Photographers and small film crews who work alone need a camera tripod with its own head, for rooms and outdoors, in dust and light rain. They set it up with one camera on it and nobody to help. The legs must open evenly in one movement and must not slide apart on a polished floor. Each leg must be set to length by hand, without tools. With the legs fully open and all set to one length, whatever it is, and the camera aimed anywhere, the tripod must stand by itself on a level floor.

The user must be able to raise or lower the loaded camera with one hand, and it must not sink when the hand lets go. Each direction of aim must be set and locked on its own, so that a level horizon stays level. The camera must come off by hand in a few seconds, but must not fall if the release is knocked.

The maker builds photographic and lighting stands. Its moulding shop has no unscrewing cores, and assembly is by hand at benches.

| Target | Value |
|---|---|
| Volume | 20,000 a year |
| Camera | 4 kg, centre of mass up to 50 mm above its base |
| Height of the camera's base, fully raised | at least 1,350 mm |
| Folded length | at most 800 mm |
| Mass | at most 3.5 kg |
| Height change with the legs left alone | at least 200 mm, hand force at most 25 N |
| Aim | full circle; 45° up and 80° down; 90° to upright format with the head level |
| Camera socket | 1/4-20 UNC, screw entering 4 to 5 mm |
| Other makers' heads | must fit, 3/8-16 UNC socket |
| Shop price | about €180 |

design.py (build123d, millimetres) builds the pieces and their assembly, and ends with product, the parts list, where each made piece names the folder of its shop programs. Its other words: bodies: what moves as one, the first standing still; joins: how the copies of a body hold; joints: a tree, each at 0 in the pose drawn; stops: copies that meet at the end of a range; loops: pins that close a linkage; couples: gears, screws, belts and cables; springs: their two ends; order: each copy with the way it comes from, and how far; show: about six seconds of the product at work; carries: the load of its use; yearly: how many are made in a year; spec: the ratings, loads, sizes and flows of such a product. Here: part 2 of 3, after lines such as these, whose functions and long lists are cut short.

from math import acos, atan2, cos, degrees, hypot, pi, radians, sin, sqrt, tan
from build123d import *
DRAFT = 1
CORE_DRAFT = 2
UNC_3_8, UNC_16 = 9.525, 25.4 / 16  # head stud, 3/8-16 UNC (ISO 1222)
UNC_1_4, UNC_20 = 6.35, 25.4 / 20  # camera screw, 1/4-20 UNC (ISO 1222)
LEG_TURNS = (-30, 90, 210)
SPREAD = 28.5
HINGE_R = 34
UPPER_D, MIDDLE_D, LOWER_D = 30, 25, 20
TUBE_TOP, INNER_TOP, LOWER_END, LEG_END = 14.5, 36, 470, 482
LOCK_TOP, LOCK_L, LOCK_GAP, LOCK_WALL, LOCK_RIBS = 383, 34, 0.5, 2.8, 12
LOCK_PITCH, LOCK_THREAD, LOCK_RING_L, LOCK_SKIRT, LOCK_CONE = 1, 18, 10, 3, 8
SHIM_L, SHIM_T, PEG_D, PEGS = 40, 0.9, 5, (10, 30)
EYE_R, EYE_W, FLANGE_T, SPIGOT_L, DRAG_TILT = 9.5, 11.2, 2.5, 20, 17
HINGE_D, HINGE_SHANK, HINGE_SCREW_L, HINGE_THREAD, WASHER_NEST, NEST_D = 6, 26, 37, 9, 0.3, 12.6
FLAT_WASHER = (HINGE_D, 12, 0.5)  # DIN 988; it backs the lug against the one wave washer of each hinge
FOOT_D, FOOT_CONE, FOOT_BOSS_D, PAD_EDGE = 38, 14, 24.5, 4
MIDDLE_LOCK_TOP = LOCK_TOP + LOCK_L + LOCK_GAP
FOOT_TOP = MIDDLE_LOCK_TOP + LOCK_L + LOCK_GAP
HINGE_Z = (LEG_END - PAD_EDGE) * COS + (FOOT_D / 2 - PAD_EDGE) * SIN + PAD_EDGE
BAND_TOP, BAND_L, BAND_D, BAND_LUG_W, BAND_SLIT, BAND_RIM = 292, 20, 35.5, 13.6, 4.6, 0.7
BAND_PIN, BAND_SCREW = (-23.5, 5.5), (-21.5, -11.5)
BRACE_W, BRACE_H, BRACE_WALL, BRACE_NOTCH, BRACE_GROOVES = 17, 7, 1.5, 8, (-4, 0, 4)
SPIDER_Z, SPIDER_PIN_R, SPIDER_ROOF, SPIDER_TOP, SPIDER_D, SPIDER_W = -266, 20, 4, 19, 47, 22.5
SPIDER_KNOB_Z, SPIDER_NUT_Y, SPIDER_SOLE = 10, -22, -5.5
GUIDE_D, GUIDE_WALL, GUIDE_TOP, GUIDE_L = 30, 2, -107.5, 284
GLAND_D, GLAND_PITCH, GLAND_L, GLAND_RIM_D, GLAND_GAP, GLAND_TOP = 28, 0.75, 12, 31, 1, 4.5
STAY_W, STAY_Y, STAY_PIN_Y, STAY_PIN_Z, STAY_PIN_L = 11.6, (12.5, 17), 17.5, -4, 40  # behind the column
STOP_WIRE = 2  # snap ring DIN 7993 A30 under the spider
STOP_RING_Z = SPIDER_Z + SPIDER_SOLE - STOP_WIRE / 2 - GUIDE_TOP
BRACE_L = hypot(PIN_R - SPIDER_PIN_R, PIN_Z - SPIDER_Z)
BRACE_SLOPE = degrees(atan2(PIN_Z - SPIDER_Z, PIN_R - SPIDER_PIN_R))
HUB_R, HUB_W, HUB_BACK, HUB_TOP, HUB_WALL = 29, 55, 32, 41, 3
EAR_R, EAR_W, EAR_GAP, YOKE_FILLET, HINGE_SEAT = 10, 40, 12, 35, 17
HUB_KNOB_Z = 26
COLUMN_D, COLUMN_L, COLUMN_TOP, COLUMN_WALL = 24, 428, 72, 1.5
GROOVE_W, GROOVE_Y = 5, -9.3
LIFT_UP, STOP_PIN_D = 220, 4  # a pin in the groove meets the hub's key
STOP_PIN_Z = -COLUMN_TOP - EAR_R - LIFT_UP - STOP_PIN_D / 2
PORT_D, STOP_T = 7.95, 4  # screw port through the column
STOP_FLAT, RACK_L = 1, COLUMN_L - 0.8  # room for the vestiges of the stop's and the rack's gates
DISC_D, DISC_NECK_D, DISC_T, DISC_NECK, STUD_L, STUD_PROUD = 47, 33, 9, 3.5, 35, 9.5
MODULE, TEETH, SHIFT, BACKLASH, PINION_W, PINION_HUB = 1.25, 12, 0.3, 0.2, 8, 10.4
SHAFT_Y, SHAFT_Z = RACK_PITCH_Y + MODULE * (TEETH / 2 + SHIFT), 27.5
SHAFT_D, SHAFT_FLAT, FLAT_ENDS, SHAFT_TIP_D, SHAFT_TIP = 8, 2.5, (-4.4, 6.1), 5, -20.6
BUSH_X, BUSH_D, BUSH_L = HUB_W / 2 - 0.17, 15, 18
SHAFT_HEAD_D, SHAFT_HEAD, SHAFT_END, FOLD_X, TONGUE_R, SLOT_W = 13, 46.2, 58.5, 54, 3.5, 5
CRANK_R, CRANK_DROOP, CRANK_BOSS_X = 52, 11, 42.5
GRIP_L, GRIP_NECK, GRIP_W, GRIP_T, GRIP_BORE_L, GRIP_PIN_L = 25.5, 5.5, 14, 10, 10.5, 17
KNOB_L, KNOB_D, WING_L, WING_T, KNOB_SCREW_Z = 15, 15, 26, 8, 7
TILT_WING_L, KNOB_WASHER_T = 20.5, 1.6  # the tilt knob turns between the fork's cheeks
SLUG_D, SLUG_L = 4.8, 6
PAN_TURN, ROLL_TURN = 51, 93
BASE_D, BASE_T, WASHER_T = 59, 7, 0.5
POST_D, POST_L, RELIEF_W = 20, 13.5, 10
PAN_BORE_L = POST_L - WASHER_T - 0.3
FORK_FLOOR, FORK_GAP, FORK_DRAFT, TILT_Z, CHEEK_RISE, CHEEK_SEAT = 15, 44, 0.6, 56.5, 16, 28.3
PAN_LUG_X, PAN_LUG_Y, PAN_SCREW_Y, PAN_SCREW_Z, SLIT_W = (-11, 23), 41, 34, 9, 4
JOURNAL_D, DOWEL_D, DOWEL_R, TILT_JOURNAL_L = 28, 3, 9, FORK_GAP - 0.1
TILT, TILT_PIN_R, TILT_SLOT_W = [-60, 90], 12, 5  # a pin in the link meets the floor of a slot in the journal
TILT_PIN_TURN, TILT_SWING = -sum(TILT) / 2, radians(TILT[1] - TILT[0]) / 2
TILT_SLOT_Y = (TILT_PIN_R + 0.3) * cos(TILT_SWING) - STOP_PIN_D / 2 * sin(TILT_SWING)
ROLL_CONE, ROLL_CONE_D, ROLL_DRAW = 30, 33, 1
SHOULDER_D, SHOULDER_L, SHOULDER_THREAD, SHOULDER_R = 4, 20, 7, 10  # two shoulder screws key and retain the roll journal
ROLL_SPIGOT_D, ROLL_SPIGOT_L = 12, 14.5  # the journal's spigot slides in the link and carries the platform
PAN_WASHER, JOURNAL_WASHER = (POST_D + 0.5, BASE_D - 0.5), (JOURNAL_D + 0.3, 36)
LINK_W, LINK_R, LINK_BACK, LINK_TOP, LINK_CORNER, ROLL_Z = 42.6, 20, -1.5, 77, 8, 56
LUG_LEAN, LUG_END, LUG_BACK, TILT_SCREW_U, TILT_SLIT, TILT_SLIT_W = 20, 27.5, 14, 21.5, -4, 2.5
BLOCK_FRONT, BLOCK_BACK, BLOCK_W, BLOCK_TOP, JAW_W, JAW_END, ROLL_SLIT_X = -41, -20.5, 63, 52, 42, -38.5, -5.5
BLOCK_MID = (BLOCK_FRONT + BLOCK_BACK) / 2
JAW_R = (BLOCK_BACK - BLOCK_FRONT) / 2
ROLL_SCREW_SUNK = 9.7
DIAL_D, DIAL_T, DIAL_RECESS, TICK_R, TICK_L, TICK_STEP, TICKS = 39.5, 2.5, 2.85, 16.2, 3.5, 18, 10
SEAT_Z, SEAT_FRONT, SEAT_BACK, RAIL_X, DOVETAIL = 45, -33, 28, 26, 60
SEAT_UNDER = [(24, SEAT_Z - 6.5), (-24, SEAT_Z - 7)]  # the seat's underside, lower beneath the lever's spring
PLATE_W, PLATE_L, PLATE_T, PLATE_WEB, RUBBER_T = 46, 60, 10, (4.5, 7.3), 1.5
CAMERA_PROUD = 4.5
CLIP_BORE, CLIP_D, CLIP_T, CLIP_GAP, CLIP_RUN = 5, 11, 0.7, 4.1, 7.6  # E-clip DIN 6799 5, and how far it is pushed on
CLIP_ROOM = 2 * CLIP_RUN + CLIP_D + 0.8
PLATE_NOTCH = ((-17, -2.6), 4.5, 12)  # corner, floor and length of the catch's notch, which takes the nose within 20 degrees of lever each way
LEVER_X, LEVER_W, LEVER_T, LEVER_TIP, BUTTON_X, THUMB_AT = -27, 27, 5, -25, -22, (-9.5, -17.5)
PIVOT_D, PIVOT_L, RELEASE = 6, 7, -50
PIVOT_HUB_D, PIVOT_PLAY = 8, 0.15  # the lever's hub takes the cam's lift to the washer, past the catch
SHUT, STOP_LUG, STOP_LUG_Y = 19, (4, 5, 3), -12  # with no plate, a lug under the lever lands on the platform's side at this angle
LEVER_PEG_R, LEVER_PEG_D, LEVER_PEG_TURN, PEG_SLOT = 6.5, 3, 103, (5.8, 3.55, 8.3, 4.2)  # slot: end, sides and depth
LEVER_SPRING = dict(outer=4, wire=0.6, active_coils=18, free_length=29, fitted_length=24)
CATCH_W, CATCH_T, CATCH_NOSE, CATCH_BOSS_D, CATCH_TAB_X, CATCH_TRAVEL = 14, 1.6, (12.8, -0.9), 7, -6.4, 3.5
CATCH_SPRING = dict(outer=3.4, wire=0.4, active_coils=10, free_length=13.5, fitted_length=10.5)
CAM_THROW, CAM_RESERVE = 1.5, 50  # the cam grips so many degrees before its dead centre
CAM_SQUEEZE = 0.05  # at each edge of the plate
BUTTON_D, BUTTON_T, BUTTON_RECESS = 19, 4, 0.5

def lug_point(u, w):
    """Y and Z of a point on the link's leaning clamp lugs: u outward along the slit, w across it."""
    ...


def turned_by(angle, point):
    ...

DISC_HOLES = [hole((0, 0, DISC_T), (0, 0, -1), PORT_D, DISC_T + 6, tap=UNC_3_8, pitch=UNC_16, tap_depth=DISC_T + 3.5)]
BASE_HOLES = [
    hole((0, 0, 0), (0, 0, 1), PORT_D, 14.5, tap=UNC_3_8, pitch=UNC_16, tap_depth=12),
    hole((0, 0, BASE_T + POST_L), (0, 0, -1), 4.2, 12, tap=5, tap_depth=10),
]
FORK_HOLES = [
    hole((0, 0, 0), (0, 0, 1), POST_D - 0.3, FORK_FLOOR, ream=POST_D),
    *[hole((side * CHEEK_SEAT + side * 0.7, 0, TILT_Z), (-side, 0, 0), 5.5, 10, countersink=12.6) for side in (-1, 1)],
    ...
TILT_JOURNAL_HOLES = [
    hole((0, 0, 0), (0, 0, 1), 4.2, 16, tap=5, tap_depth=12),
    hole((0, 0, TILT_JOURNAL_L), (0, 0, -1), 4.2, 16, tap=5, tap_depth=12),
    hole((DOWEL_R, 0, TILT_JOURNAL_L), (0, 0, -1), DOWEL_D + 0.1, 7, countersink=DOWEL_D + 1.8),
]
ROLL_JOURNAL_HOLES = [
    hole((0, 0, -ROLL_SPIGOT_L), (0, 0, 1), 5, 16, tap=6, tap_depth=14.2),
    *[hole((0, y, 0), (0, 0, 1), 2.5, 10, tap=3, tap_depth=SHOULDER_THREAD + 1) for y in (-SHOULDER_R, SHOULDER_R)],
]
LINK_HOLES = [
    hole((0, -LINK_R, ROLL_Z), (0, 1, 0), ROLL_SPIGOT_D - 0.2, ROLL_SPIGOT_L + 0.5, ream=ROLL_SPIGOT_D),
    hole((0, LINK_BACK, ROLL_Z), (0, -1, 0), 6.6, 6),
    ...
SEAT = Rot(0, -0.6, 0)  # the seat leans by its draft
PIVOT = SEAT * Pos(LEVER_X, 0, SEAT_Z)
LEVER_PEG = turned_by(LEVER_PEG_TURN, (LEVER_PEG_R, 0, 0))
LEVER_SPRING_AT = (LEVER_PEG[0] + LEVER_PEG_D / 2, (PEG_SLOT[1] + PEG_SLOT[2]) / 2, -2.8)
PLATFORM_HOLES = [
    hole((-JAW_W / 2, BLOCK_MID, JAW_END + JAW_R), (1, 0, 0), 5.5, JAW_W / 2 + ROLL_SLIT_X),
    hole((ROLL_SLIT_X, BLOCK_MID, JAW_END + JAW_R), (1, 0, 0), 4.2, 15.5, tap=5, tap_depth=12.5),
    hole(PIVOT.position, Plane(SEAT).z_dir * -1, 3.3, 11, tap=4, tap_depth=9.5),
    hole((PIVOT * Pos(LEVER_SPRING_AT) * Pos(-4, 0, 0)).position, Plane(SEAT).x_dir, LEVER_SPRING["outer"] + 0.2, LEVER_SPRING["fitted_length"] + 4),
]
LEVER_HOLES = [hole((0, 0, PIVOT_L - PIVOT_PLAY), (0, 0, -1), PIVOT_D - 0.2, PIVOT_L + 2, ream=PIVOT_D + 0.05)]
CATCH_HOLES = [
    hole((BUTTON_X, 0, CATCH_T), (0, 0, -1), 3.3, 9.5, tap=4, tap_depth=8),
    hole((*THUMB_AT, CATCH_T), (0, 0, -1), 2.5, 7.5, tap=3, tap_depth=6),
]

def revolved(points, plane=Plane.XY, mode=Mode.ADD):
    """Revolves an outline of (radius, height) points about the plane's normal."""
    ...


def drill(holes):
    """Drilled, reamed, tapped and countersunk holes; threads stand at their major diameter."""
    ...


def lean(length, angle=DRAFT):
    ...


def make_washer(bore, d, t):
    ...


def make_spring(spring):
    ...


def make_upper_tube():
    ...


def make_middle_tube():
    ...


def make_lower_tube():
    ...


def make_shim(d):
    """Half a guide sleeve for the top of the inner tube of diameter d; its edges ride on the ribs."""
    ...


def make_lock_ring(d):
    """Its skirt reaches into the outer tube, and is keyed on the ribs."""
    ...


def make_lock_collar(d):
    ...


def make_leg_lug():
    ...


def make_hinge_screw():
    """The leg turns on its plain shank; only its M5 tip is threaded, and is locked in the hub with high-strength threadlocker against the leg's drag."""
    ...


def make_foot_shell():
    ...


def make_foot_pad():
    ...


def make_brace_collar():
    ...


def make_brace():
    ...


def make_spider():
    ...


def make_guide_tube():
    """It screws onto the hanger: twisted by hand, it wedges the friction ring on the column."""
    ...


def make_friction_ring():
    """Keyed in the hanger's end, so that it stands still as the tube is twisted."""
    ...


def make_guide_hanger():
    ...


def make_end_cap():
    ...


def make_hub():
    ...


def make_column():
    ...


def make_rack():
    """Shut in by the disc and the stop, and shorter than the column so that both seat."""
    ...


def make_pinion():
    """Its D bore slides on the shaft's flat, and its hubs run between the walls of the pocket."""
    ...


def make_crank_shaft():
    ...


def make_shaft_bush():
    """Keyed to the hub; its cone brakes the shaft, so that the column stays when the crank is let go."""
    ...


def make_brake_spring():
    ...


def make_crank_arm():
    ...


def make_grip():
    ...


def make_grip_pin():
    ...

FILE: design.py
def make_wing_knob(wing=WING_L, wings=1):
    r = KNOB_D / 2
    with BuildPart() as knob:
        revolved([(0, 0), (5.5, 0), (r - 0.2, KNOB_L - WING_T - 1), (r, KNOB_L), (0, KNOB_L)])
        with BuildSketch(mode=Mode.PRIVATE) as blade:
            Polygon((0, -6.8), (wing, -3.6), (wing, 3.6), (0, 6.8), align=None)
            fillet(vertices().group_by(Axis.X)[-1], 2.5)
            with Locations(*[(x, side * y) for x, y in ((10.5, 6.4), (17, 5.6)) if x < wing - 5 for side in (-1, 1)]):
                Circle(2.1, mode=Mode.SUBTRACT)
        with BuildSketch(Plane.XY.offset(KNOB_L)):
            with PolarLocations(0, wings):
                add(blade.sketch)
        extrude(amount=-WING_T, taper=DRAFT)
        with BuildSketch(Plane.XY.offset(KNOB_L - WING_T)):  # coring
            with PolarLocations(wing / 2 + 3, wings):
                SlotOverall(wing - 12, 3.4)
        extrude(amount=WING_T - 2.5, taper=CORE_DRAFT, mode=Mode.SUBTRACT)
        revolved([(0, KNOB_L), (2.7, KNOB_L), (2.5, KNOB_SCREW_Z + 4), (0, KNOB_SCREW_Z + 4)], mode=Mode.SUBTRACT)
        with Locations((0, 0, KNOB_SCREW_Z)):
            add(make_hex_bolt(KNOB_L), mode=Mode.SUBTRACT)
    return knob.part


def make_tilt_knob():
    return make_wing_knob(TILT_WING_L, 2)


def make_pressure_pad():
    with BuildPart() as pad:
        revolved([(0, 0), (SLUG_D / 2 - 0.06, 0), (SLUG_D / 2, SLUG_L), (0, SLUG_L)])
    return pad.part


def make_column_stop():
    with BuildPart() as stop:
        r = GUIDE_D / 2 - GUIDE_WALL - 0.15
        revolved([(5.2, 0), (r, 0), (r - 0.1, 0.6 - STOP_T), (r - 0.6, -STOP_T), (5.3, -STOP_T)])
        split(bisect_by=Plane((r - STOP_FLAT, 0, 0), z_dir=(-1, 0, lean(1, CORE_DRAFT))))  # flat for the gate
    return stop.part


def disc_casting():
    with BuildPart() as disc:
        revolved([(3.4, 0), (DISC_NECK_D / 2 - 0.3, 0), (DISC_NECK_D / 2, DISC_NECK), (DISC_D / 2 - 0.8, DISC_NECK), (DISC_D / 2 - 0.2, DISC_NECK + 0.6),
                  (DISC_D / 2, DISC_T), (18, DISC_T), (17.8, DISC_T - 2.5), (9.2, DISC_T - 2.5), (9, DISC_T), (3.7, DISC_T)])
    return disc.part


def make_column_disc():
    with BuildPart() as disc:
        add(disc_casting())
        drill(DISC_HOLES)
    return disc.part


# ---- Head


def base_casting(stock=0.3):
    r, top = POST_D / 2 - 0.025 + stock, BASE_T + POST_L
    with BuildPart() as base:
        revolved([(0, 10), (3.2, 10), (3.7, 0), (12, 0), (12.2, 2.5), (17.3, 2.5), (17.5, 0), (BASE_D / 2 - 0.8, 0), (BASE_D / 2 - 0.2, 0.6), (BASE_D / 2, BASE_T),
                  (r + stock, BASE_T), (r, top - 0.5), (r - 0.5, top), (1.9, top), (1.6, top - 5), (0, top - 5)])
        revolved([(5, top), (5.3, top - 7), (7.1, top - 7), (7.4, top)], mode=Mode.SUBTRACT)  # coring
    return base.part


def make_pan_base():
    with BuildPart() as base:
        add(base_casting(0))
        drill(BASE_HOLES)
    return base.part


def fork_slit():
    with BuildPart() as slit:
        with BuildSketch():
            Rectangle(SLIT_W + 0.8, PAN_LUG_Y + 3, align=(Align.CENTER, Align.MIN))
        extrude(amount=FORK_FLOOR, taper=2.5)
        with BuildSketch():  # a relief across from the slit lets the clamp close
            Rectangle(RELIEF_W, 18, align=(Align.CENTER, Align.MAX))
        extrude(amount=PAN_BORE_L, taper=2.5)
    return slit.part


def fork_casting():
    r, top = BASE_D / 2, TILT_Z + CHEEK_RISE
    with BuildPart() as fork:
        revolved([(0, 0), (r, 0), (r - lean(top, FORK_DRAFT), top), (0, top)])
        with BuildSketch(Plane.YZ):
            with BuildLine():
                ThreePointArc((-22, top - 13), (0, top - 0.1), (22, top - 13))
                Polyline((22, top - 13), (r + 2, top - 25), (r + 2, 0), (-r - 2, 0), (-r - 2, top - 25), (-22, top - 13))
            make_face()
        extrude(amount=r + 1, both=True, mode=Mode.INTERSECT)
        with BuildSketch(Plane.XY.offset(top)):
            Rectangle(FORK_GAP - 0.5, 2 * BASE_D)
        extrude(amount=FORK_FLOOR - top, taper=1.3, mode=Mode.SUBTRACT)
        with BuildSketch(Plane.XY.offset(top)):  # lead-in for the link
            Rectangle(FORK_GAP + 1.6, 2 * BASE_D)
        extrude(amount=-3, taper=25, mode=Mode.SUBTRACT)
        with BuildSketch():
            with Locations((PAN_LUG_X[0], 15)):
                RectangleRounded(PAN_LUG_X[1] - PAN_LUG_X[0], PAN_LUG_Y - 15, 1.5, align=Align.MIN)
        extrude(amount=FORK_FLOOR, taper=DRAFT)
        revolved([(0, 0), (POST_D / 2 - 0.4, 0), (POST_D / 2 - 1, PAN_BORE_L), (13, PAN_BORE_L), (13.3, FORK_FLOOR), (0, FORK_FLOOR)], mode=Mode.SUBTRACT)
        with BuildSketch():  # coring and clamp slit
            Circle(r - 3)
            Circle(15, mode=Mode.SUBTRACT)
            Rectangle(BASE_D, 3, mode=Mode.SUBTRACT)
            Rectangle(SLIT_W + 7, r, align=(Align.CENTER, Align.MIN), mode=Mode.SUBTRACT)
        extrude(amount=FORK_FLOOR - 3, taper=3, mode=Mode.SUBTRACT)
        with BuildSketch():
            with Locations((12.5, PAN_SCREW_Y - 6)):
                RectangleRounded(13, 21, 2)
        extrude(amount=FORK_FLOOR - 2.5, taper=3, mode=Mode.SUBTRACT)
        add(fork_slit(), mode=Mode.SUBTRACT)
    return fork.part


def make_fork():
    with BuildPart() as fork:
        add(fork_casting())
        with Locations((0, 0, FORK_FLOOR)):
            Box(FORK_GAP, BASE_D, 2 * TILT_Z, align=(Align.CENTER, Align.CENTER, Align.MIN), mode=Mode.SUBTRACT)
        drill(FORK_HOLES)
    return fork.part


JOURNAL_R = JOURNAL_D / 2 - 0.02
ROLL_SPIGOT_R = ROLL_SPIGOT_D / 2 - 0.025
ROLL_JOURNAL_L = -BLOCK_FRONT - LINK_R - ROLL_DRAW
ROLL_SEAT = [(JOURNAL_R, DIAL_RECESS + lean(ROLL_CONE_D / 2 - JOURNAL_R, 90 - ROLL_CONE)),
             (ROLL_CONE_D / 2 + lean(DIAL_RECESS - DIAL_T, ROLL_CONE), DIAL_T)]  # radii and depths under the platform's front


def make_tilt_journal():
    """Anodised, and runs dry, so that the clamp holds."""
    end = TILT_JOURNAL_L
    with BuildPart() as journal:
        revolved([(0, 0), (JOURNAL_R - 0.5, 0), (JOURNAL_R, 0.5), (JOURNAL_R, end - 0.5), (JOURNAL_R - 0.5, end), (0, end)])
        with Locations((0, TILT_SLOT_Y, end / 2)):
            Box(JOURNAL_D, JOURNAL_D, TILT_SLOT_W, align=(Align.CENTER, Align.MIN, Align.CENTER), mode=Mode.SUBTRACT)
        drill(TILT_JOURNAL_HOLES)
    return journal.part


def make_roll_journal():
    """Its flange carries the roll scale, and its spigot slides in the link. Two shoulder screws keep it from turning and from coming off; the roll knob draws its dry cone into the platform."""
    top, tip = ROLL_JOURNAL_L, -ROLL_SPIGOT_L
    with BuildPart() as journal:
        revolved([(0, tip), (ROLL_SPIGOT_R - 0.5, tip), (ROLL_SPIGOT_R, tip + 0.5), (ROLL_SPIGOT_R, 0),
                  (JOURNAL_R - 0.5, 0), (JOURNAL_R, 0.5), *[(r, top - depth) for r, depth in ROLL_SEAT],
                  (DIAL_D / 2, top - DIAL_T), (DIAL_D / 2, top - 0.5), (DIAL_D / 2 - 0.5, top), (0, top)])
        with BuildSketch(Plane.XY.offset(top)):
            with PolarLocations(TICK_R, TICKS, TICK_STEP / 2, TICKS * TICK_STEP):
                SlotOverall(TICK_L, 1, rotation=90)
        extrude(amount=-0.3, mode=Mode.SUBTRACT)
        drill(ROLL_JOURNAL_HOLES)
    return journal.part


def link_casting():
    with BuildPart() as link:
        with BuildSketch(Plane.YZ):
            Circle(LINK_R)
            Polygon((-LINK_R, 0), (0, 0), (LINK_BACK, LINK_R), (LINK_BACK, LINK_TOP - 0.7), (-LINK_R, LINK_TOP), align=None)
            Polygon(*[lug_point(u, w) for u, w in ((0, -14), (0, LUG_BACK), (LUG_END, LUG_BACK), (LUG_END, -14))], align=None)
        extrude(amount=LINK_W / 2, both=True)
        fillet(link.faces().sort_by(Axis.Z)[-1].edges().filter_by(lambda e: abs(e.center().X) > 1), LINK_CORNER)
        for side in (-1, 1):
            with BuildSketch(Plane.YZ.offset(side * LINK_W / 2)):
                Circle(JOURNAL_D / 2 - 0.3)
            extrude(amount=-side * LINK_W / 2, taper=CORE_DRAFT, mode=Mode.SUBTRACT)
            with BuildSketch(Plane.YZ.offset(side * LINK_W / 2)):
                with Locations(((LINK_BACK - LINK_R) / 2, 44)):
                    SlotOverall(57, 12, rotation=90)
            extrude(amount=-side * (LINK_W / 2 - 3.8), taper=2.5, mode=Mode.SUBTRACT)
            with BuildSketch(Plane.YZ.offset(side * LINK_W / 2)):  # coring
                with Locations((-14, 15.5)):
                    SlotOverall(12, 5.5, rotation=75)
            extrude(amount=-side * (LINK_W / 2 - 3.5), taper=2.5, mode=Mode.SUBTRACT)
        front = Plane.XZ.offset(LINK_R).shift_origin((0, -LINK_R, ROLL_Z))
        with BuildSketch(front.offset(-1)):  # cored boss for the journal's spigot and the shoulder screws
            SlotCenterToCenter(2 * SHOULDER_R, 10.6, rotation=90)
            Circle(ROLL_SPIGOT_D / 2 + 3)
        extrude(amount=-LINK_R - LINK_BACK + 2)
        back, mouth = -LINK_R - LINK_BACK, ROLL_SPIGOT_D / 2 - 0.3
        revolved([(0, 0), (mouth, 0), (mouth - 0.5, -ROLL_SPIGOT_L), (2.8, -ROLL_SPIGOT_L), (3, back), (0, back)], front, Mode.SUBTRACT)
        for z in -SHOULDER_R, SHOULDER_R:
            revolved([(0, 0), (1.2, 0), (1.7, back), (0, back)], front.shift_origin((0, -LINK_R, ROLL_Z + z)), Mode.SUBTRACT)
        with BuildSketch(Plane.YZ.offset(LINK_W / 2)):  # coring of the clamp lug
            with Locations(lug_point(TILT_SCREW_U - 0.2, 0.9)):
                RectangleRounded(15.8, 8.4, 2, rotation=-LUG_LEAN)
        extrude(amount=4 - LINK_W, taper=1.4, mode=Mode.SUBTRACT)
    return link.part


def make_link():
    with BuildPart() as link:
        add(link_casting())
        with BuildSketch(Plane.YZ):
            Circle(JOURNAL_D / 2)
            Polygon(*[lug_point(u, TILT_SLIT + side * TILT_SLIT_W / 2) for u, side in ((0, -1), (0, 1), (LUG_END + 1, 1), (LUG_END + 1, -1))], align=None)
        extrude(amount=LINK_W, both=True, mode=Mode.SUBTRACT)
        drill(LINK_HOLES)
    return link.part

def plate_seat():
    """The room that the camera plate and the lever take on the platform: open behind and on the lever's side."""
    with BuildPart() as seat:
        with BuildSketch(Plane.XZ.offset(2 - SEAT_FRONT)):
            Polygon((-BLOCK_W, SEAT_Z), (RAIL_X, SEAT_Z), (RAIL_X - lean(10, 90 - DOVETAIL), SEAT_Z + 10), (-BLOCK_W, SEAT_Z + 10), align=None)
        extrude(amount=SEAT_FRONT - SEAT_BACK - 5)
        split(bisect_by=Plane((RAIL_X, SEAT_FRONT, 0), z_dir=turned_by(0.6, (0, 1, 0))))
        end, near, far, depth = PEG_SLOT
        with BuildSketch(Plane.YZ.offset(LEVER_X - 4)):  # slot for the lever's peg; its near side stops the opened lever
            with Locations((near, SEAT_Z - depth)):
                Rectangle(far - near, depth + 1, align=Align.MIN)
            with Locations((LEVER_SPRING_AT[1], SEAT_Z + LEVER_SPRING_AT[2])):  # the drill for the spring's hole passes here, and starts on the flat end
                Circle((far - near) / 2)
        extrude(amount=end + 4, taper=DRAFT)
    return SEAT * seat.part


def platform_casting():
    parting = Plane.XZ.offset(-BLOCK_MID)
    side = [(JAW_W / 2, JAW_END - 1), (JAW_W / 2, -19), (BLOCK_W / 2, 42), (BLOCK_W / 2, BLOCK_TOP)]
    with BuildPart() as platform:
        with BuildSketch(parting) as outline:
            Polygon(*side, *[(-x, z) for x, z in side[::-1]], align=None)
            fillet(vertices().group_by(Axis.Y)[-1], 4)
            fillet(vertices().filter_by_position(Axis.Y, -20, 42), 20)
        extrude(amount=JAW_R, both=True, taper=DRAFT)
        fillet(platform.edges().group_by(Axis.Y)[0].filter_by_position(Axis.Z, JAW_END, BLOCK_TOP), 1)
        with BuildSketch(Plane.YZ):
            with Locations((BLOCK_MID, JAW_END + JAW_R)):
                Rectangle(4 * JAW_R, 2 * JAW_R, align=(Align.CENTER, Align.MAX))
                Circle(JAW_R, mode=Mode.SUBTRACT)
        extrude(amount=JAW_W, both=True, mode=Mode.SUBTRACT)
        with BuildSketch(parting):
            add(outline.sketch_local)
            split(bisect_by=Plane.XZ.offset(-29), keep=Keep.BOTTOM)
            Polygon(*SEAT_UNDER, *[(x, 0) for x, _ in SEAT_UNDER[::-1]], align=None, mode=Mode.SUBTRACT)
        extrude(amount=BLOCK_MID - SEAT_BACK, taper=DRAFT)
        add(plate_seat(), mode=Mode.SUBTRACT)
        with BuildSketch(parting):
            Circle(JOURNAL_D / 2 - 0.9)
            with Locations((ROLL_SLIT_X, 0)):
                Rectangle(SLIT_W - 0.5, 45, align=(Align.CENTER, Align.MAX))
        extrude(amount=JAW_R, both=True, taper=-3, mode=Mode.SUBTRACT)
        with BuildSketch(Plane.XZ.offset(-BLOCK_BACK)):  # coring
            side = [(18.3, JAW_END + 4), (18.3, -19), (24, 14)]
            Polygon(*side, *SEAT_UNDER, *[(-x, z) for x, z in side[::-1]], align=None)
            Circle(JOURNAL_D / 2 + 2.8, mode=Mode.SUBTRACT)
            Rectangle(3, 2 * SEAT_Z, mode=Mode.SUBTRACT)
            with Locations((ROLL_SLIT_X + 2, 0)):
                Rectangle(16, 45, align=(Align.CENTER, Align.MAX), mode=Mode.SUBTRACT)
        extrude(amount=15.5, taper=2, mode=Mode.SUBTRACT)
        with BuildSketch(Plane.XZ.offset(-BLOCK_FRONT)):  # pointer for the roll scale
            Polygon((0, 21.5), (1.8, 25), (1.8, 43), (-1.8, 43), (-1.8, 25), align=None)
        extrude(amount=-0.4, mode=Mode.SUBTRACT)
    return platform.part


def make_platform():
    with BuildPart() as platform:
        add(platform_casting())
        floor = -BLOCK_FRONT - DIAL_RECESS
        revolved([(0, -BLOCK_BACK), (JOURNAL_D / 2, -BLOCK_BACK), (JOURNAL_D / 2, floor - lean((ROLL_CONE_D - JOURNAL_D) / 2, 90 - ROLL_CONE)), (ROLL_CONE_D / 2, floor),
                  (DIAL_D / 2 + 0.5, floor), (DIAL_D / 2 + 0.5, -BLOCK_FRONT), (0, -BLOCK_FRONT)], Plane.XZ, Mode.SUBTRACT)
        revolved([(0, 0), (4.5, 0), (4.5, ROLL_SCREW_SUNK), (0, ROLL_SCREW_SUNK)], Plane((-JAW_W / 2, BLOCK_MID, JAW_END + JAW_R), z_dir=(1, 0, 0)), Mode.SUBTRACT)
        drill(PLATFORM_HOLES)
    return platform.part


def lever_casting():
    centre = turned_by(-CAM_RESERVE, (CAM_THROW, 0, 0))
    cam = RAIL_X - PLATE_W - LEVER_X - centre[0] + 2 * CAM_SQUEEZE
    with BuildPart() as lever:
        with BuildSketch(Plane.XY.offset(LEVER_T)):
            Polygon((3.3, -4.4), (3.3, 4.4), (-8, LEVER_W / 2), (LEVER_TIP, LEVER_W / 2), (LEVER_TIP, -LEVER_W / 2), (-8, -LEVER_W / 2), align=None)
            with Locations((LEVER_TIP, 0)):
                Circle(LEVER_W / 2)
        extrude(amount=-LEVER_T, taper=CORE_DRAFT)
        with BuildSketch(Plane.XY.offset(LEVER_T)):
            with Locations((LEVER_TIP + 8, LEVER_W / 2 + 0.5)):
                SlotOverall(7, 3.6, rotation=90)
        extrude(amount=-LEVER_T, taper=CORE_DRAFT)
        revolved([(0, 0), (cam, 0), (cam + lean(LEVER_T - 0.8, 90 - DOVETAIL), LEVER_T - 0.8), (cam + lean(LEVER_T - 0.8, 90 - DOVETAIL), LEVER_T), (0, LEVER_T)],
                 Plane(centre))  # eccentric cam
        hub_top = PIVOT_L - PIVOT_PLAY
        revolved([(0, LEVER_T), (PIVOT_HUB_D / 2, LEVER_T), (PIVOT_HUB_D / 2 - 0.05, hub_top), (0, hub_top)])  # thrust hub
        revolved([(0, 0), (2.7, 0), (2.5, LEVER_T), (2.6, hub_top), (0, hub_top)], mode=Mode.SUBTRACT)  # cored pivot hole
        revolved([(0, -3.8), (LEVER_PEG_D / 2 - 0.07, -3.8), (LEVER_PEG_D / 2, 0), (0, 0)], Plane(LEVER_PEG))  # takes the closing spring
        with BuildSketch(Plane.XY.offset(LEVER_T)):  # slot for the catch's boss
            with Locations((BUTTON_X - CATCH_TRAVEL / 2, 0)):
                SlotOverall(CATCH_BOSS_D + CATCH_TRAVEL, CATCH_BOSS_D + 0.3)
        extrude(amount=-LEVER_T, taper=-CORE_DRAFT, mode=Mode.SUBTRACT)
        with BuildSketch(Plane.XY.offset(LEVER_T)):  # pocket for the catch's spring and tab
            with Locations((CATCH_TAB_X + 2.2, 0)):
                Rectangle(CATCH_SPRING["fitted_length"] + 2.3, CATCH_SPRING["outer"] + 0.5, align=(Align.MAX, Align.CENTER))
        extrude(amount=-CATCH_SPRING["outer"] - 0.2, taper=CORE_DRAFT, mode=Mode.SUBTRACT)
        with BuildSketch():  # the button's recess and its tail
            with Locations((BUTTON_X - CATCH_TRAVEL / 2, 0)):
                SlotCenterToCenter(CATCH_TRAVEL, BUTTON_D + 2)
            with Locations((BUTTON_X + 6.5, -2)):
                Circle(8)
        extrude(amount=BUTTON_RECESS, mode=Mode.SUBTRACT)
        side = lean(STOP_LUG_Y - BLOCK_MID) - BLOCK_W / 2 - PIVOT.position.X
        with BuildSketch(Plane.XY.offset(BUTTON_RECESS).rotated((0, 0, -SHUT))):  # closing stop
            with Locations(Location((side, STOP_LUG_Y), -DRAFT)):
                RectangleRounded(*STOP_LUG[:2], 0.5, align=(Align.MAX, Align.CENTER))
        extrude(amount=-BUTTON_RECESS - STOP_LUG[2], taper=DRAFT)
        with Locations((LEVER_TIP - 12.2, 0, -0.4)):
            Sphere(0.9, mode=Mode.SUBTRACT)
    return lever.part


def make_lever():
    with BuildPart() as lever:
        add(lever_casting())
        drill(LEVER_HOLES)
    return lever.part


def catch_casting():
    """A sprung bolt on the lever. Its nose lies in the plate's notch, so that the plate can't slide out nor the lever open until button or thumb screw draws it back."""
    (tip, flank), half, (x, y) = CATCH_NOSE, CATCH_W / 2, THUMB_AT
    boss, foot = CATCH_BOSS_D / 2, BUTTON_RECESS - LEVER_T - 0.15
    with BuildPart() as catch:
        with BuildSketch(Plane.XY.offset(CATCH_T)):
            Polygon((BUTTON_X, -half), (6, -half), (9.6, -2.6), (9.6, flank), (tip, flank), (tip, -flank), (5.5, half), (BUTTON_X, half), align=None)
            with Locations((BUTTON_X, 0)):
                Circle(half)
            with Locations((x, y / 2)):
                SlotCenterToCenter(-y, 7, rotation=90)
            with Locations((CATCH_TRAVEL / 2, 0)):
                SlotCenterToCenter(CATCH_TRAVEL + 0.4, PIVOT_HUB_D + 0.3, mode=Mode.SUBTRACT)
        extrude(amount=-CATCH_T, taper=DRAFT)
        revolved([(0, 0), (boss, 0), (boss - 0.1, foot), (0, foot)], Plane((BUTTON_X, 0, 0)))
        revolved([(0, 0), (3.2, 0), (3.1, -3), (0, -3)], Plane((x, y, 0)))
        with BuildSketch():
            with Locations((CATCH_TAB_X, 0)):
                Rectangle(1.8, CATCH_SPRING["outer"], align=(Align.MIN, Align.CENTER))
        extrude(amount=-CATCH_SPRING["outer"] + 0.1, taper=DRAFT)
    return catch.part


def make_safety_catch():
    with BuildPart() as catch:
        add(catch_casting())
        drill(CATCH_HOLES)
    return catch.part


def make_button():
    with BuildPart() as button:
        revolved([(2.1, 0), (BUTTON_D / 2, 0), (BUTTON_D / 2 - 0.1, BUTTON_T - 0.6), (BUTTON_D / 2 - 0.7, BUTTON_T), (6.4, BUTTON_T), (6.3, BUTTON_T - 1), (2.2, BUTTON_T - 1)])
    return button.part


def make_camera_plate():
    step, (under, over) = BLOCK_TOP - SEAT_Z, PLATE_WEB
    half, (corner, floor, length) = PLATE_W / 2 - lean(step, 90 - DOVETAIL), PLATE_NOTCH
    with BuildPart() as plate:
        with BuildSketch():
            Rectangle(PLATE_W + 2, PLATE_L)
            chamfer(vertices(), 4)
        extrude(amount=PLATE_T, taper=DRAFT)
        with BuildSketch(Plane.XZ):
            Polygon((-PLATE_W / 2, 0), (PLATE_W / 2, 0), (half, step), (half - 0.1, PLATE_T), (0.1 - half, PLATE_T), (-half, step), align=None)
        extrude(amount=PLATE_L, both=True, mode=Mode.INTERSECT)
        with BuildSketch():
            with GridLocations(17.5, 19, 2, 3):
                RectangleRounded(15.5, 17, 1.5)
            SlotOverall(CLIP_ROOM + 4.5, 19.5, rotation=90, mode=Mode.SUBTRACT)
            with PolarLocations(corner[0], 2):
                Rectangle(4, 19, mode=Mode.SUBTRACT)
        extrude(amount=over, taper=CORE_DRAFT, mode=Mode.SUBTRACT)
        for z, depth in (0, under), (PLATE_T, over - PLATE_T):  # long enough to push the screw's clip on sideways
            with BuildSketch(Plane.XY.offset(z)):
                SlotOverall(CLIP_ROOM, 15, rotation=90)
            extrude(amount=depth, taper=CORE_DRAFT, mode=Mode.SUBTRACT)
        Cylinder(3.3, 2 * PLATE_T, mode=Mode.SUBTRACT)
        with BuildSketch(Plane.XY.offset(floor)):  # a notch for the catch in each flank, so that the plate fits either way round
            with PolarLocations(0, 2):
                with Locations(corner):
                    Rectangle(PLATE_T, length, align=(Align.MAX, Align.MIN))
        extrude(amount=PLATE_T, taper=-DRAFT, mode=Mode.SUBTRACT)
    return plate.part


RUBBER_SIZE, RUBBER_HOLE = (36, 56, 3), 8


def make_plate_pad():
    with BuildPart() as pad:
        with BuildSketch():
            RectangleRounded(*RUBBER_SIZE)
            Circle(RUBBER_HOLE / 2, mode=Mode.SUBTRACT)
        extrude(amount=RUBBER_T)
    return pad.part


CAMERA_SCREW_L = PLATE_T + RUBBER_T + CAMERA_PROUD - PLATE_WEB[0]
CAMERA_SHANK_D, CAMERA_HEAD_D, CAMERA_HEAD, CAMERA_FILLET, CAMERA_GROOVE, COIN_SLOT = 5.5, 12, 3.2, 0.55, 3, (1.8, 1.6)
CAMERA_THREAD = CAMERA_SCREW_L - CAMERA_GROOVE - CLIP_T - 0.05


def make_camera_screw():
    """The clip's groove lies under the thread's end, and is no deeper than the thread."""
    r, end = CAMERA_SHANK_D / 2, CAMERA_SCREW_L
    with BuildPart() as screw:
        revolved([(0, -CAMERA_HEAD), (CAMERA_HEAD_D / 2 - 0.5, -CAMERA_HEAD), (CAMERA_HEAD_D / 2, 0.5 - CAMERA_HEAD), (CAMERA_HEAD_D / 2, 0), (r, 0),
                  (r, CAMERA_GROOVE), (CLIP_BORE / 2, CAMERA_GROOVE), (CLIP_BORE / 2, end - CAMERA_THREAD),
                  (UNC_1_4 / 2, end - CAMERA_THREAD), (UNC_1_4 / 2, end), (0, end)])
        fillet(screw.edges().filter_by_position(Axis.Z, 0, 0).sort_by(SortBy.RADIUS)[0], CAMERA_FILLET)
        with Locations((0, 0, -CAMERA_HEAD)):
            Box(CAMERA_HEAD_D + 1, COIN_SLOT[0], 2 * COIN_SLOT[1], mode=Mode.SUBTRACT)
    return screw.part


# ---- Bought parts

BUTTON_HEADS = {3: (5.7, 1.65, 2), 4: (7.6, 2.2, 2.5), 5: (9.5, 2.75, 3), 10: (17.5, 5.5, 6)}
CAP_HEADS = {4: (7, 3), 5: (8.5, 4)}


def screw_of(head, d, length, key=0):
    with BuildPart() as screw:
        revolved([(0, -length), (0.38 * d, -length), (d / 2, 0.12 * d - length), *head, (0, head[-1][1])])
        if key:
            with BuildSketch(Plane.XY.offset(head[-1][1])):
                RegularPolygon(key / 2, 6, major_radius=False)
            extrude(amount=-0.35 * d, mode=Mode.SUBTRACT)
    return screw.part


def make_button_screw(d, length):
    across, high, key = BUTTON_HEADS[d]
    return screw_of([(d / 2, 0), (across / 2, 0), (across / 2, 0.15 * high), (0.45 * across, 0.4 * high), (0.22 * across, high)], d, length, key)


def make_cap_screw(d, length):
    across, key = CAP_HEADS[d]
    return screw_of([(d / 2, 0), (across / 2, 0), (across / 2, 0.9 * d), (0.45 * across, d)], d, length, key)


def make_shoulder_screw():
    r, top = SHOULDER_D / 2 - 0.01, SHOULDER_L + 3
    return screw_of([(1.5, 0), (r, 0), (r, SHOULDER_L), (3.5, SHOULDER_L), (3.5, top - 0.3), (3.2, top)], 3, SHOULDER_THREAD, 2)


def make_sunk_screw():
    return screw_of([(2.5, -3.1), (5.6, 0)], 5, 16, 3)


def make_hex_bolt(length):
    with BuildPart() as bolt:
        add(screw_of([(3, 0)], 6, length))
        with BuildSketch():
            RegularPolygon(5, 6, major_radius=False)
        extrude(amount=4)
    return bolt.part


def make_thumb_screw():
    with BuildPart() as screw:
        add(screw_of([(1.5, 0), (5, 0), (5, 3.6), (4.6, 4)], 3, 4))
        with BuildSketch():
            with PolarLocations(5.3, 12):
                Circle(0.6)
        extrude(amount=5, mode=Mode.SUBTRACT)
    return screw.part


def make_nut(d, flats, high):
    with BuildPart() as nut:
        with BuildSketch():
            RegularPolygon(flats / 2, 6, major_radius=False)
            Circle(d / 2, mode=Mode.SUBTRACT)
        extrude(amount=high)
    return nut.part


def make_lock_nut():
    with BuildPart() as nut:
        add(make_nut(3, 5.5, 2.4))
        revolved([(1.5, 2.4), (2.6, 2.4), (2.6, 3.6), (2.2, 4), (1.5, 4)])
    return nut.part


def make_rivet(grip):
    head = [(2.6, 0), (2.2, 0.9), (1.2, 1.6), (0, 1.8)]
    with BuildPart() as rivet:
        revolved([(1.5, 0), *head, *[(r, -grip - z) for r, z in head[::-1]], (1.5, -grip)])
    return rivet.part


def make_pin(d, length):
    with BuildPart() as pin:
        revolved([(0, 0), (d / 2 - 0.3, 0), (d / 2, 0.3), (d / 2, length - 0.3), (d / 2 - 0.3, length), (0, length)])
    return pin.part


def make_stop_ring():
    with BuildPart() as ring:
        with BuildSketch(Plane.XZ):
            with Locations((GUIDE_D / 2, 0)):
                Circle(STOP_WIRE / 2)
        revolve(axis=Axis.Z, revolution_arc=348)
    return ring.part


def make_clip():
    with BuildPart() as clip:
        add(make_washer(CLIP_BORE, CLIP_D, CLIP_T))
        Box(CLIP_D, CLIP_GAP, 2, align=(Align.MIN, Align.CENTER, Align.CENTER), mode=Mode.SUBTRACT)
    return clip.part


# ---- Places

TO_X, TO_Y, TO_FRONT, TO_LEFT = Rot(0, 90, 0), Rot(-90, 0, 0), Rot(90, 0, 0), Rot(0, -90, 0)
HUB = Pos(0, 0, HINGE_Z)
EARS = [HUB * Rot(0, 0, a) * Pos(HINGE_R, 0, 0) for a in LEG_TURNS]
LEGS = [ear * Rot(0, -SPREAD, 0) for ear in EARS]
BANDS = [leg * Pos(0, 0, -BAND_TOP) for leg in LEGS]
SPIDER = HUB * Pos(0, 0, SPIDER_Z)
BRACES = [SPIDER * Rot(0, 0, a) * Pos(SPIDER_PIN_R, 0, 0) * Rot(0, -BRACE_SLOPE, 0) for a in LEG_TURNS]
GUIDE = HUB * Pos(0, 0, GUIDE_TOP)
COLUMN = HUB * Pos(0, 0, COLUMN_TOP)
SHAFT = HUB * Pos(0, SHAFT_Y, SHAFT_Z)
CRANK = SHAFT * Rot(CRANK_DROOP, 0, 0)
GRIP = CRANK * Pos(CRANK_BOSS_X - 0.2, -CRANK_R, 0) * Rot(90 - CRANK_DROOP, 0, 0) * TO_LEFT
HEAD = COLUMN * Pos(0, 0, DISC_T)
FORK = HEAD * Pos(0, 0, BASE_T + WASHER_T) * Rot(0, 0, PAN_TURN)
LINK = FORK * Pos(0, 0, TILT_Z)
PLATFORM = LINK * Pos(0, 0, ROLL_Z) * Rot(0, ROLL_TURN, 0)
LEVER = PLATFORM * PIVOT
CATCH = LEVER * Pos(0, 0, LEVER_T)
BUTTON = LEVER * Pos(BUTTON_X, 0, BUTTON_RECESS - 0.15) * Rot(180, 0, 0)
LEVER_SPRING_SEAT = LEVER * Pos(LEVER_SPRING_AT) * TO_X
CATCH_SPRING_SEAT = CATCH * Pos(CATCH_TAB_X, 0, -CATCH_SPRING["outer"] / 2 - 0.1) * TO_LEFT
ROLL_JOURNAL = LINK * Pos(0, -LINK_R - ROLL_DRAW, ROLL_Z) * TO_FRONT
TILT_PIN = LINK * Rot(TILT_PIN_TURN, 0, 0) * Pos(0, TILT_PIN_R, 0) * TO_Y
PLATE = PLATFORM * SEAT * Pos(RAIL_X - PLATE_W / 2 + CAM_SQUEEZE, SEAT_FRONT + PLATE_L / 2, SEAT_Z)
ROLL_SCREW = PLATFORM * Pos(ROLL_SCREW_SUNK - JAW_W / 2, BLOCK_MID, JAW_END + JAW_R) * TO_LEFT
TIP = SHAFT * Pos(SHAFT_TIP, 0, 0)
KNOB_BOLTS = (25, 20, 40, 25, 40)  # column, spider, pan, roll and tilt locks; the last three stand behind the head
PADS = [HUB * Pos(0, GROOVE_Y, HUB_KNOB_Z) * TO_FRONT, SPIDER * Pos(0, -GUIDE_D / 2, SPIDER_KNOB_Z) * TO_FRONT]
KNOBS = [
    PADS[0] * Pos(0, 0, SLUG_L + KNOB_BOLTS[0] - KNOB_SCREW_Z) * Rot(0, 0, 76),
    PADS[1] * Pos(0, 0, SLUG_L + KNOB_BOLTS[1] - KNOB_SCREW_Z) * Rot(0, 0, 220),
    FORK * Pos(PAN_LUG_X[1] - 0.09, PAN_SCREW_Y, PAN_SCREW_Z) * TO_X * Rot(0, 0, 90),
    LINK * Pos(0, LINK_BACK + KNOB_WASHER_T, ROLL_Z) * TO_Y,
    LINK * Pos(0, *lug_point(TILT_SCREW_U, LUG_BACK + KNOB_WASHER_T)) * Rot(-90 - LUG_LEAN, 0, 0) * Rot(0, 0, -55),
]

if __name__ == "__main__":
    lug, upper, middle, lower = make_leg_lug(), make_upper_tube(), make_middle_tube(), make_lower_tube()

    upper_collar, lower_collar = make_lock_collar(UPPER_D), make_lock_collar(MIDDLE_D)
    upper_ring, lower_ring = make_lock_ring(UPPER_D), make_lock_ring(MIDDLE_D)
    middle_shim, lower_shim = make_shim(MIDDLE_D), make_shim(LOWER_D)
    shell, foot, band, brace, knob, pad = make_foot_shell(), make_foot_pad(), make_brace_collar(), make_brace(), make_wing_knob(), make_pressure_pad()
    hinge_screw, wave, journal_washer = make_hinge_screw(), make_washer(6.4, 12, 0.5), make_washer(*JOURNAL_WASHER, WASHER_T)
    assembly = Compound(children=[
        HUB * make_hub(),  # Hub-1
        *[leg * lug for leg in LEGS],  # Leg lug
        *[ear * Pos(0, HINGE_SEAT, 0) * TO_Y * hinge_screw for ear in EARS],  # Hinge screw
        *[ear * TO_Y * Pos(0, 0, EYE_W / 2 - WASHER_NEST) * make_washer(*FLAT_WASHER) for ear in EARS],  # Flat hinge washer
        *[ear * TO_FRONT * Pos(0, 0, EYE_W / 2 - WASHER_NEST) * wave for ear in EARS],  # Hinge washer
        *[ear * Rot(0, 90 - DRAG_TILT, 0) * Pos(0, 0, HINGE_D / 2 + 7.98) * make_cap_screw(4, 8) for ear in EARS],  # Drag screw
        *[leg * Pos(0, 0, -TUBE_TOP) * upper for leg in LEGS],  # Upper tube
        *[leg * Pos(0, 0, -INNER_TOP) * middle for leg in LEGS],  # Middle tube
        *[leg * Pos(0, 0, -INNER_TOP) * lower for leg in LEGS],  # Lower tube
        *[leg * Pos(0, 0, -INNER_TOP) * Rot(0, 0, a) * middle_shim for leg in LEGS for a in (0, 180)],  # Middle shim
        *[leg * Pos(0, 0, -INNER_TOP) * Rot(0, 0, a) * lower_shim for leg in LEGS for a in (0, 180)],  # Lower shim
        *[leg * Pos(0, 0, -LOCK_TOP) * upper_collar for leg in LEGS],  # Upper lock collar
        *[leg * Pos(0, 0, -MIDDLE_LOCK_TOP) * lower_collar for leg in LEGS],  # Lower lock collar
        *[leg * Pos(0, 0, -LOCK_TOP - LOCK_THREAD) * upper_ring for leg in LEGS],  # Upper clamp ring
        *[leg * Pos(0, 0, -MIDDLE_LOCK_TOP - LOCK_THREAD) * lower_ring for leg in LEGS],  # Lower clamp ring
        *[leg * Pos(0, 0, -FOOT_TOP) * shell for leg in LEGS],  # Foot shell
        *[leg * Pos(0, 0, -FOOT_TOP - FOOT_CONE) * foot for leg in LEGS],  # Foot pad
        *[place * band for place in BANDS],  # Brace collar
        *[place * Pos(BAND_SCREW[0], 6.72, BAND_SCREW[1]) * TO_Y * make_button_screw(3, 18) for place in BANDS],  # Collar screw
        *[place * Pos(BAND_SCREW[0], -6.72, BAND_SCREW[1]) * TO_FRONT * make_lock_nut() for place in BANDS],  # Collar nut
        *[place * brace for place in BRACES],  # Brace
        *[place * Pos(0, SPIDER_W / 2, 0) * TO_Y * make_rivet(SPIDER_W) for place in BRACES],  # Spider rivet
        *[place * Pos(BRACE_L, BRACE_W / 2, 0) * TO_Y * make_rivet(BRACE_W) for place in BRACES],  # Brace rivet
        SPIDER * make_spider(),  # Spider-1
        SPIDER * Pos(0, SPIDER_NUT_Y - 0.03, SPIDER_KNOB_Z) * TO_FRONT * Rot(0, 0, 90) * make_nut(6, 10, 5.2),  # Spider nut-1
        GUIDE * make_guide_tube(),  # Guide tube-1
        GUIDE * make_guide_hanger(),  # Guide hanger-1
        HUB * Pos(0.5 - HUB_W / 2, STAY_PIN_Y, STAY_PIN_Z) * TO_X * make_pin(STOP_PIN_D, STAY_PIN_L),  # Hanger pin-1
        GUIDE * Pos(0, 0, STOP_RING_Z) * make_stop_ring(),  # Stop ring-1
        GUIDE * Pos(0, 0, -GLAND_L) * make_friction_ring(),  # Friction ring-1
        GUIDE * Pos(0, 0, -GUIDE_L) * make_end_cap(),  # End cap-1
        COLUMN * make_column(),  # Column-1
        COLUMN * make_rack(),  # Rack-1
        COLUMN * Pos(0, 0.25 - COLUMN_D / 2, STOP_PIN_Z) * TO_Y * make_pin(STOP_PIN_D, 8),  # Stop pin-1
        COLUMN * Pos(0, 0, -COLUMN_L) * make_column_stop(),  # Column stop-1
        COLUMN * Pos(0, 0, -COLUMN_L - STOP_T) * Rot(180, 0, 0) * make_button_screw(10, 16),  # Stop screw-1
        COLUMN * make_column_disc(),  # Column disc-1
        HEAD * Pos(0, 0, STUD_PROUD - STUD_L) * make_pin(UNC_3_8, STUD_L),  # Head stud-1
        CRANK * make_pinion(),  # Pinion-1
        CRANK * make_crank_shaft(),  # Crank shaft-1
        TIP * TO_X * make_brake_spring(),  # Brake spring-1
        TIP * TO_LEFT * make_washer(3.2, 9, 0.8),  # Brake washer-1
        TIP * TO_LEFT * Pos(0, 0, 0.8) * make_button_screw(3, 6),  # Brake screw-1
        SHAFT * Pos(BUSH_X, 0, 0) * TO_X * make_shaft_bush(),  # Shaft bush-1
        CRANK * make_crank_arm(),  # Crank arm-1
        CRANK * Pos(FOLD_X, 0, -6) * make_pin(3, 12),  # Crank pin-1
        GRIP * make_grip(),  # Grip-1
        GRIP * Pos(0, 0, GRIP_BORE_L + 0.2) * make_grip_pin(),  # Grip pin-1
        *[place * pad for place in PADS],  # Pressure pad
        *[place * knob for place in KNOBS[:4]],  # Wing knob
        KNOBS[4] * make_tilt_knob(),  # Tilt knob-1
        *[place * Pos(0, 0, -KNOB_WASHER_T) * make_washer(6.4, 12, KNOB_WASHER_T) for place in KNOBS[3:]],  # Knob washer
        KNOBS[0] * Pos(0, 0, KNOB_SCREW_Z) * make_hex_bolt(KNOB_BOLTS[0]),  # Column lock bolt-1
        KNOBS[1] * Pos(0, 0, KNOB_SCREW_Z) * make_hex_bolt(KNOB_BOLTS[1]),  # Spider lock bolt-1
        KNOBS[2] * Pos(0, 0, KNOB_SCREW_Z) * make_hex_bolt(KNOB_BOLTS[2]),  # Pan lock bolt-1
        KNOBS[3] * Pos(0, 0, KNOB_SCREW_Z) * make_hex_bolt(KNOB_BOLTS[3]),  # Roll lock bolt-1
        KNOBS[4] * Pos(0, 0, KNOB_SCREW_Z) * make_hex_bolt(KNOB_BOLTS[4]),  # Tilt lock bolt-1
        HEAD * make_pan_base(),  # Pan base-1
        HEAD * Pos(0, 0, BASE_T) * make_washer(*PAN_WASHER, WASHER_T),  # Pan washer-1
        HEAD * Pos(0, 0, BASE_T + POST_L) * make_washer(5.3, 25, 1.5),  # Retaining washer-1
        HEAD * Pos(0, 0, BASE_T + POST_L + 1.5) * make_button_screw(5, 8),  # Retaining screw-1
        FORK * make_fork(),  # Fork-1
        LINK * TO_X * Pos(0, 0, -TILT_JOURNAL_L / 2) * make_tilt_journal(),  # Tilt journal-1
        TILT_PIN * make_pin(STOP_PIN_D, 8),  # Stop pin-2
        *[LINK * turn * Pos(0, 0, CHEEK_SEAT) * make_sunk_screw() for turn in (TO_LEFT, TO_X)],  # Cheek screw
        LINK * TO_X * Pos(DOWEL_R, 0, FORK_GAP / 2 - 5.5) * make_pin(DOWEL_D, 12),  # Dowel-1
        *[LINK * turn * Pos(0, 0, LINK_W / 2) * journal_washer for turn in (TO_LEFT, TO_X)],  # Journal washer
        LINK * make_link(),  # Link-1
        ROLL_JOURNAL * make_roll_journal(),  # Roll journal-1
        LINK * Pos(0, -LINK_R, ROLL_Z) * TO_FRONT * journal_washer,  # Journal washer-3
        *[ROLL_JOURNAL * Pos(0, y, 0) * Rot(180, 0, 0) * make_shoulder_screw() for y in (-SHOULDER_R, SHOULDER_R)],  # Journal screw
        PLATFORM * make_platform(),  # Platform-1
        ROLL_SCREW * make_cap_screw(5, 16),  # Roll pinch screw-1
        LEVER * make_lever(),  # Release lever-1
        LEVER_SPRING_SEAT * make_spring(LEVER_SPRING),  # Lever spring-1
        LEVER * make_washer(4.2, PIVOT_D, PIVOT_L),  # Lever sleeve-1
        LEVER * Pos(0, 0, PIVOT_L) * make_washer(4.3, 12, 1),  # Lever washer-1
        LEVER * Pos(0, 0, PIVOT_L + 1) * make_button_screw(4, 16),  # Lever screw-1
        CATCH * make_safety_catch(),  # Safety catch-1
        CATCH_SPRING_SEAT * make_spring(CATCH_SPRING),  # Catch spring-1
        CATCH * Pos(*THUMB_AT, CATCH_T) * make_thumb_screw(),  # Thumb screw-1
        BUTTON * make_button(),  # Button-1
        BUTTON * Pos(0, 0, BUTTON_T - 1) * make_washer(4.3, 12, 1),  # Button washer-1
        BUTTON * Pos(0, 0, BUTTON_T) * make_button_screw(4, 10),  # Button screw-1
        PLATE * make_camera_plate(),  # Camera plate-1
        PLATE * Pos(0, 0, PLATE_T) * make_plate_pad(),  # Plate pad-1
        PLATE * Pos(0, 0, PLATE_WEB[0]) * make_camera_screw(),  # Camera screw-1
        PLATE * Pos(0, 0, PLATE_WEB[0] + CAMERA_GROOVE) * Rot(0, 0, 90) * make_clip(),  # Clip-1
    ])

# ---- The product


def at(place, *point):
    return list((place * Pos(*point or (0, 0, 0))).position)


def way(place, *direction):
    return list((place * Pos(*direction)).position - place.position)


def made(name, material, finish, **more):
    return {name: {"folder": name.lower().replace(" ", "_"), "material": material, "finish": finish, **more}}


def bought(name, kind, finish="zinc steel", **more):
    return {name: {"bought": kind, "finish": finish, **more}}


def thread(male, d, pitch, start, end):
    return [{"male": male, "d": d, "pitch": pitch, "from": [0, 0, start], "to": [0, 0, end]}]


def joint(name, kind, on, moves, place, axis, travel=None, **more):
    return {"name": name, "type": kind, "on": on, "moves": moves, "at": at(place), "axis": way(place, *axis), **({"range": travel} if travel else {}), **more}


def lock(name, on, place, turns, pitch=1):
    """A knob or screw that frees its clamp within half a turn, and comes off after so many turns."""
    return joint(name, "screw", on, name, place, Z, [0, 360 * turns], pitch=pitch, comes_out=True)


def twist_lock(name, on, place):
    # On a closed leg a collar has room for the half turn that frees it; on a drawn leg it screws right off
    # The range starts where the ring grips; tightening on into LOCK_RESERVE only closes the ring's slit
    return joint(name, "screw", on, name, place, DOWN, [0, 180], pitch=LOCK_PITCH)


def put(copy, place=None, direction=None, travel=0):
    return {"put": [copy], **({"from": way(place, *direction), "travel": travel} if place else {})}


def stop(name, value, *between):
    return {"joint": name, "at": value, "between": list(between)}


X, Y, Z, LEFT, FRONT, DOWN = (1, 0, 0), (0, 1, 0), (0, 0, 1), (-1, 0, 0), (0, -1, 0), (0, 0, -1)
ANODISED, COATED, BLACK, BLACKENED = "#101114 anodised aluminium", "#1c1d21 paint", "#141416 plastic", "blackened steel"
TUBE, CAST, NYLON, ACETAL = "aluminium 6063-T6", "aluminium A380", "PA6-GF30", "acetal (POM)"
NUMBERED = list(enumerate(LEGS, 1))
MIDDLE_OUT = LOCK_TOP + LOCK_THREAD - LOCK_SKIRT - INNER_TOP - SHIM_L
LOWER_OUT = MIDDLE_LOCK_TOP + LOCK_THREAD - LOCK_SKIRT - INNER_TOP - SHIM_L
LIFT = [HUB_TOP - COLUMN_TOP, LIFT_UP]
LIFT_RATIO = -radians(MODULE * TEETH / 2)
SPIDER_UP, ROLL = 108, [-193, 7]
KNOB_NAMES = ("Column", "Spider", "Pan", "Roll", "Tilt")
KNOB_COPIES = ("Wing knob-1", "Wing knob-2", "Wing knob-3", "Wing knob-4", "Tilt knob-1")


def telescope_steps(i, leg, tube, shim, lock_name):
    """An inner tube with its shims, ring and collar, ready to go into the tube above."""
    return [put(f"{tube} tube-{i}"), put(f"{shim} shim-{2 * i - 1}", leg, X, 5), put(f"{shim} shim-{2 * i}", leg, LEFT, 5),
            put(f"{lock_name} clamp ring-{i}", leg, DOWN, 60), put(f"{lock_name} lock collar-{i}", leg, DOWN, 70)]
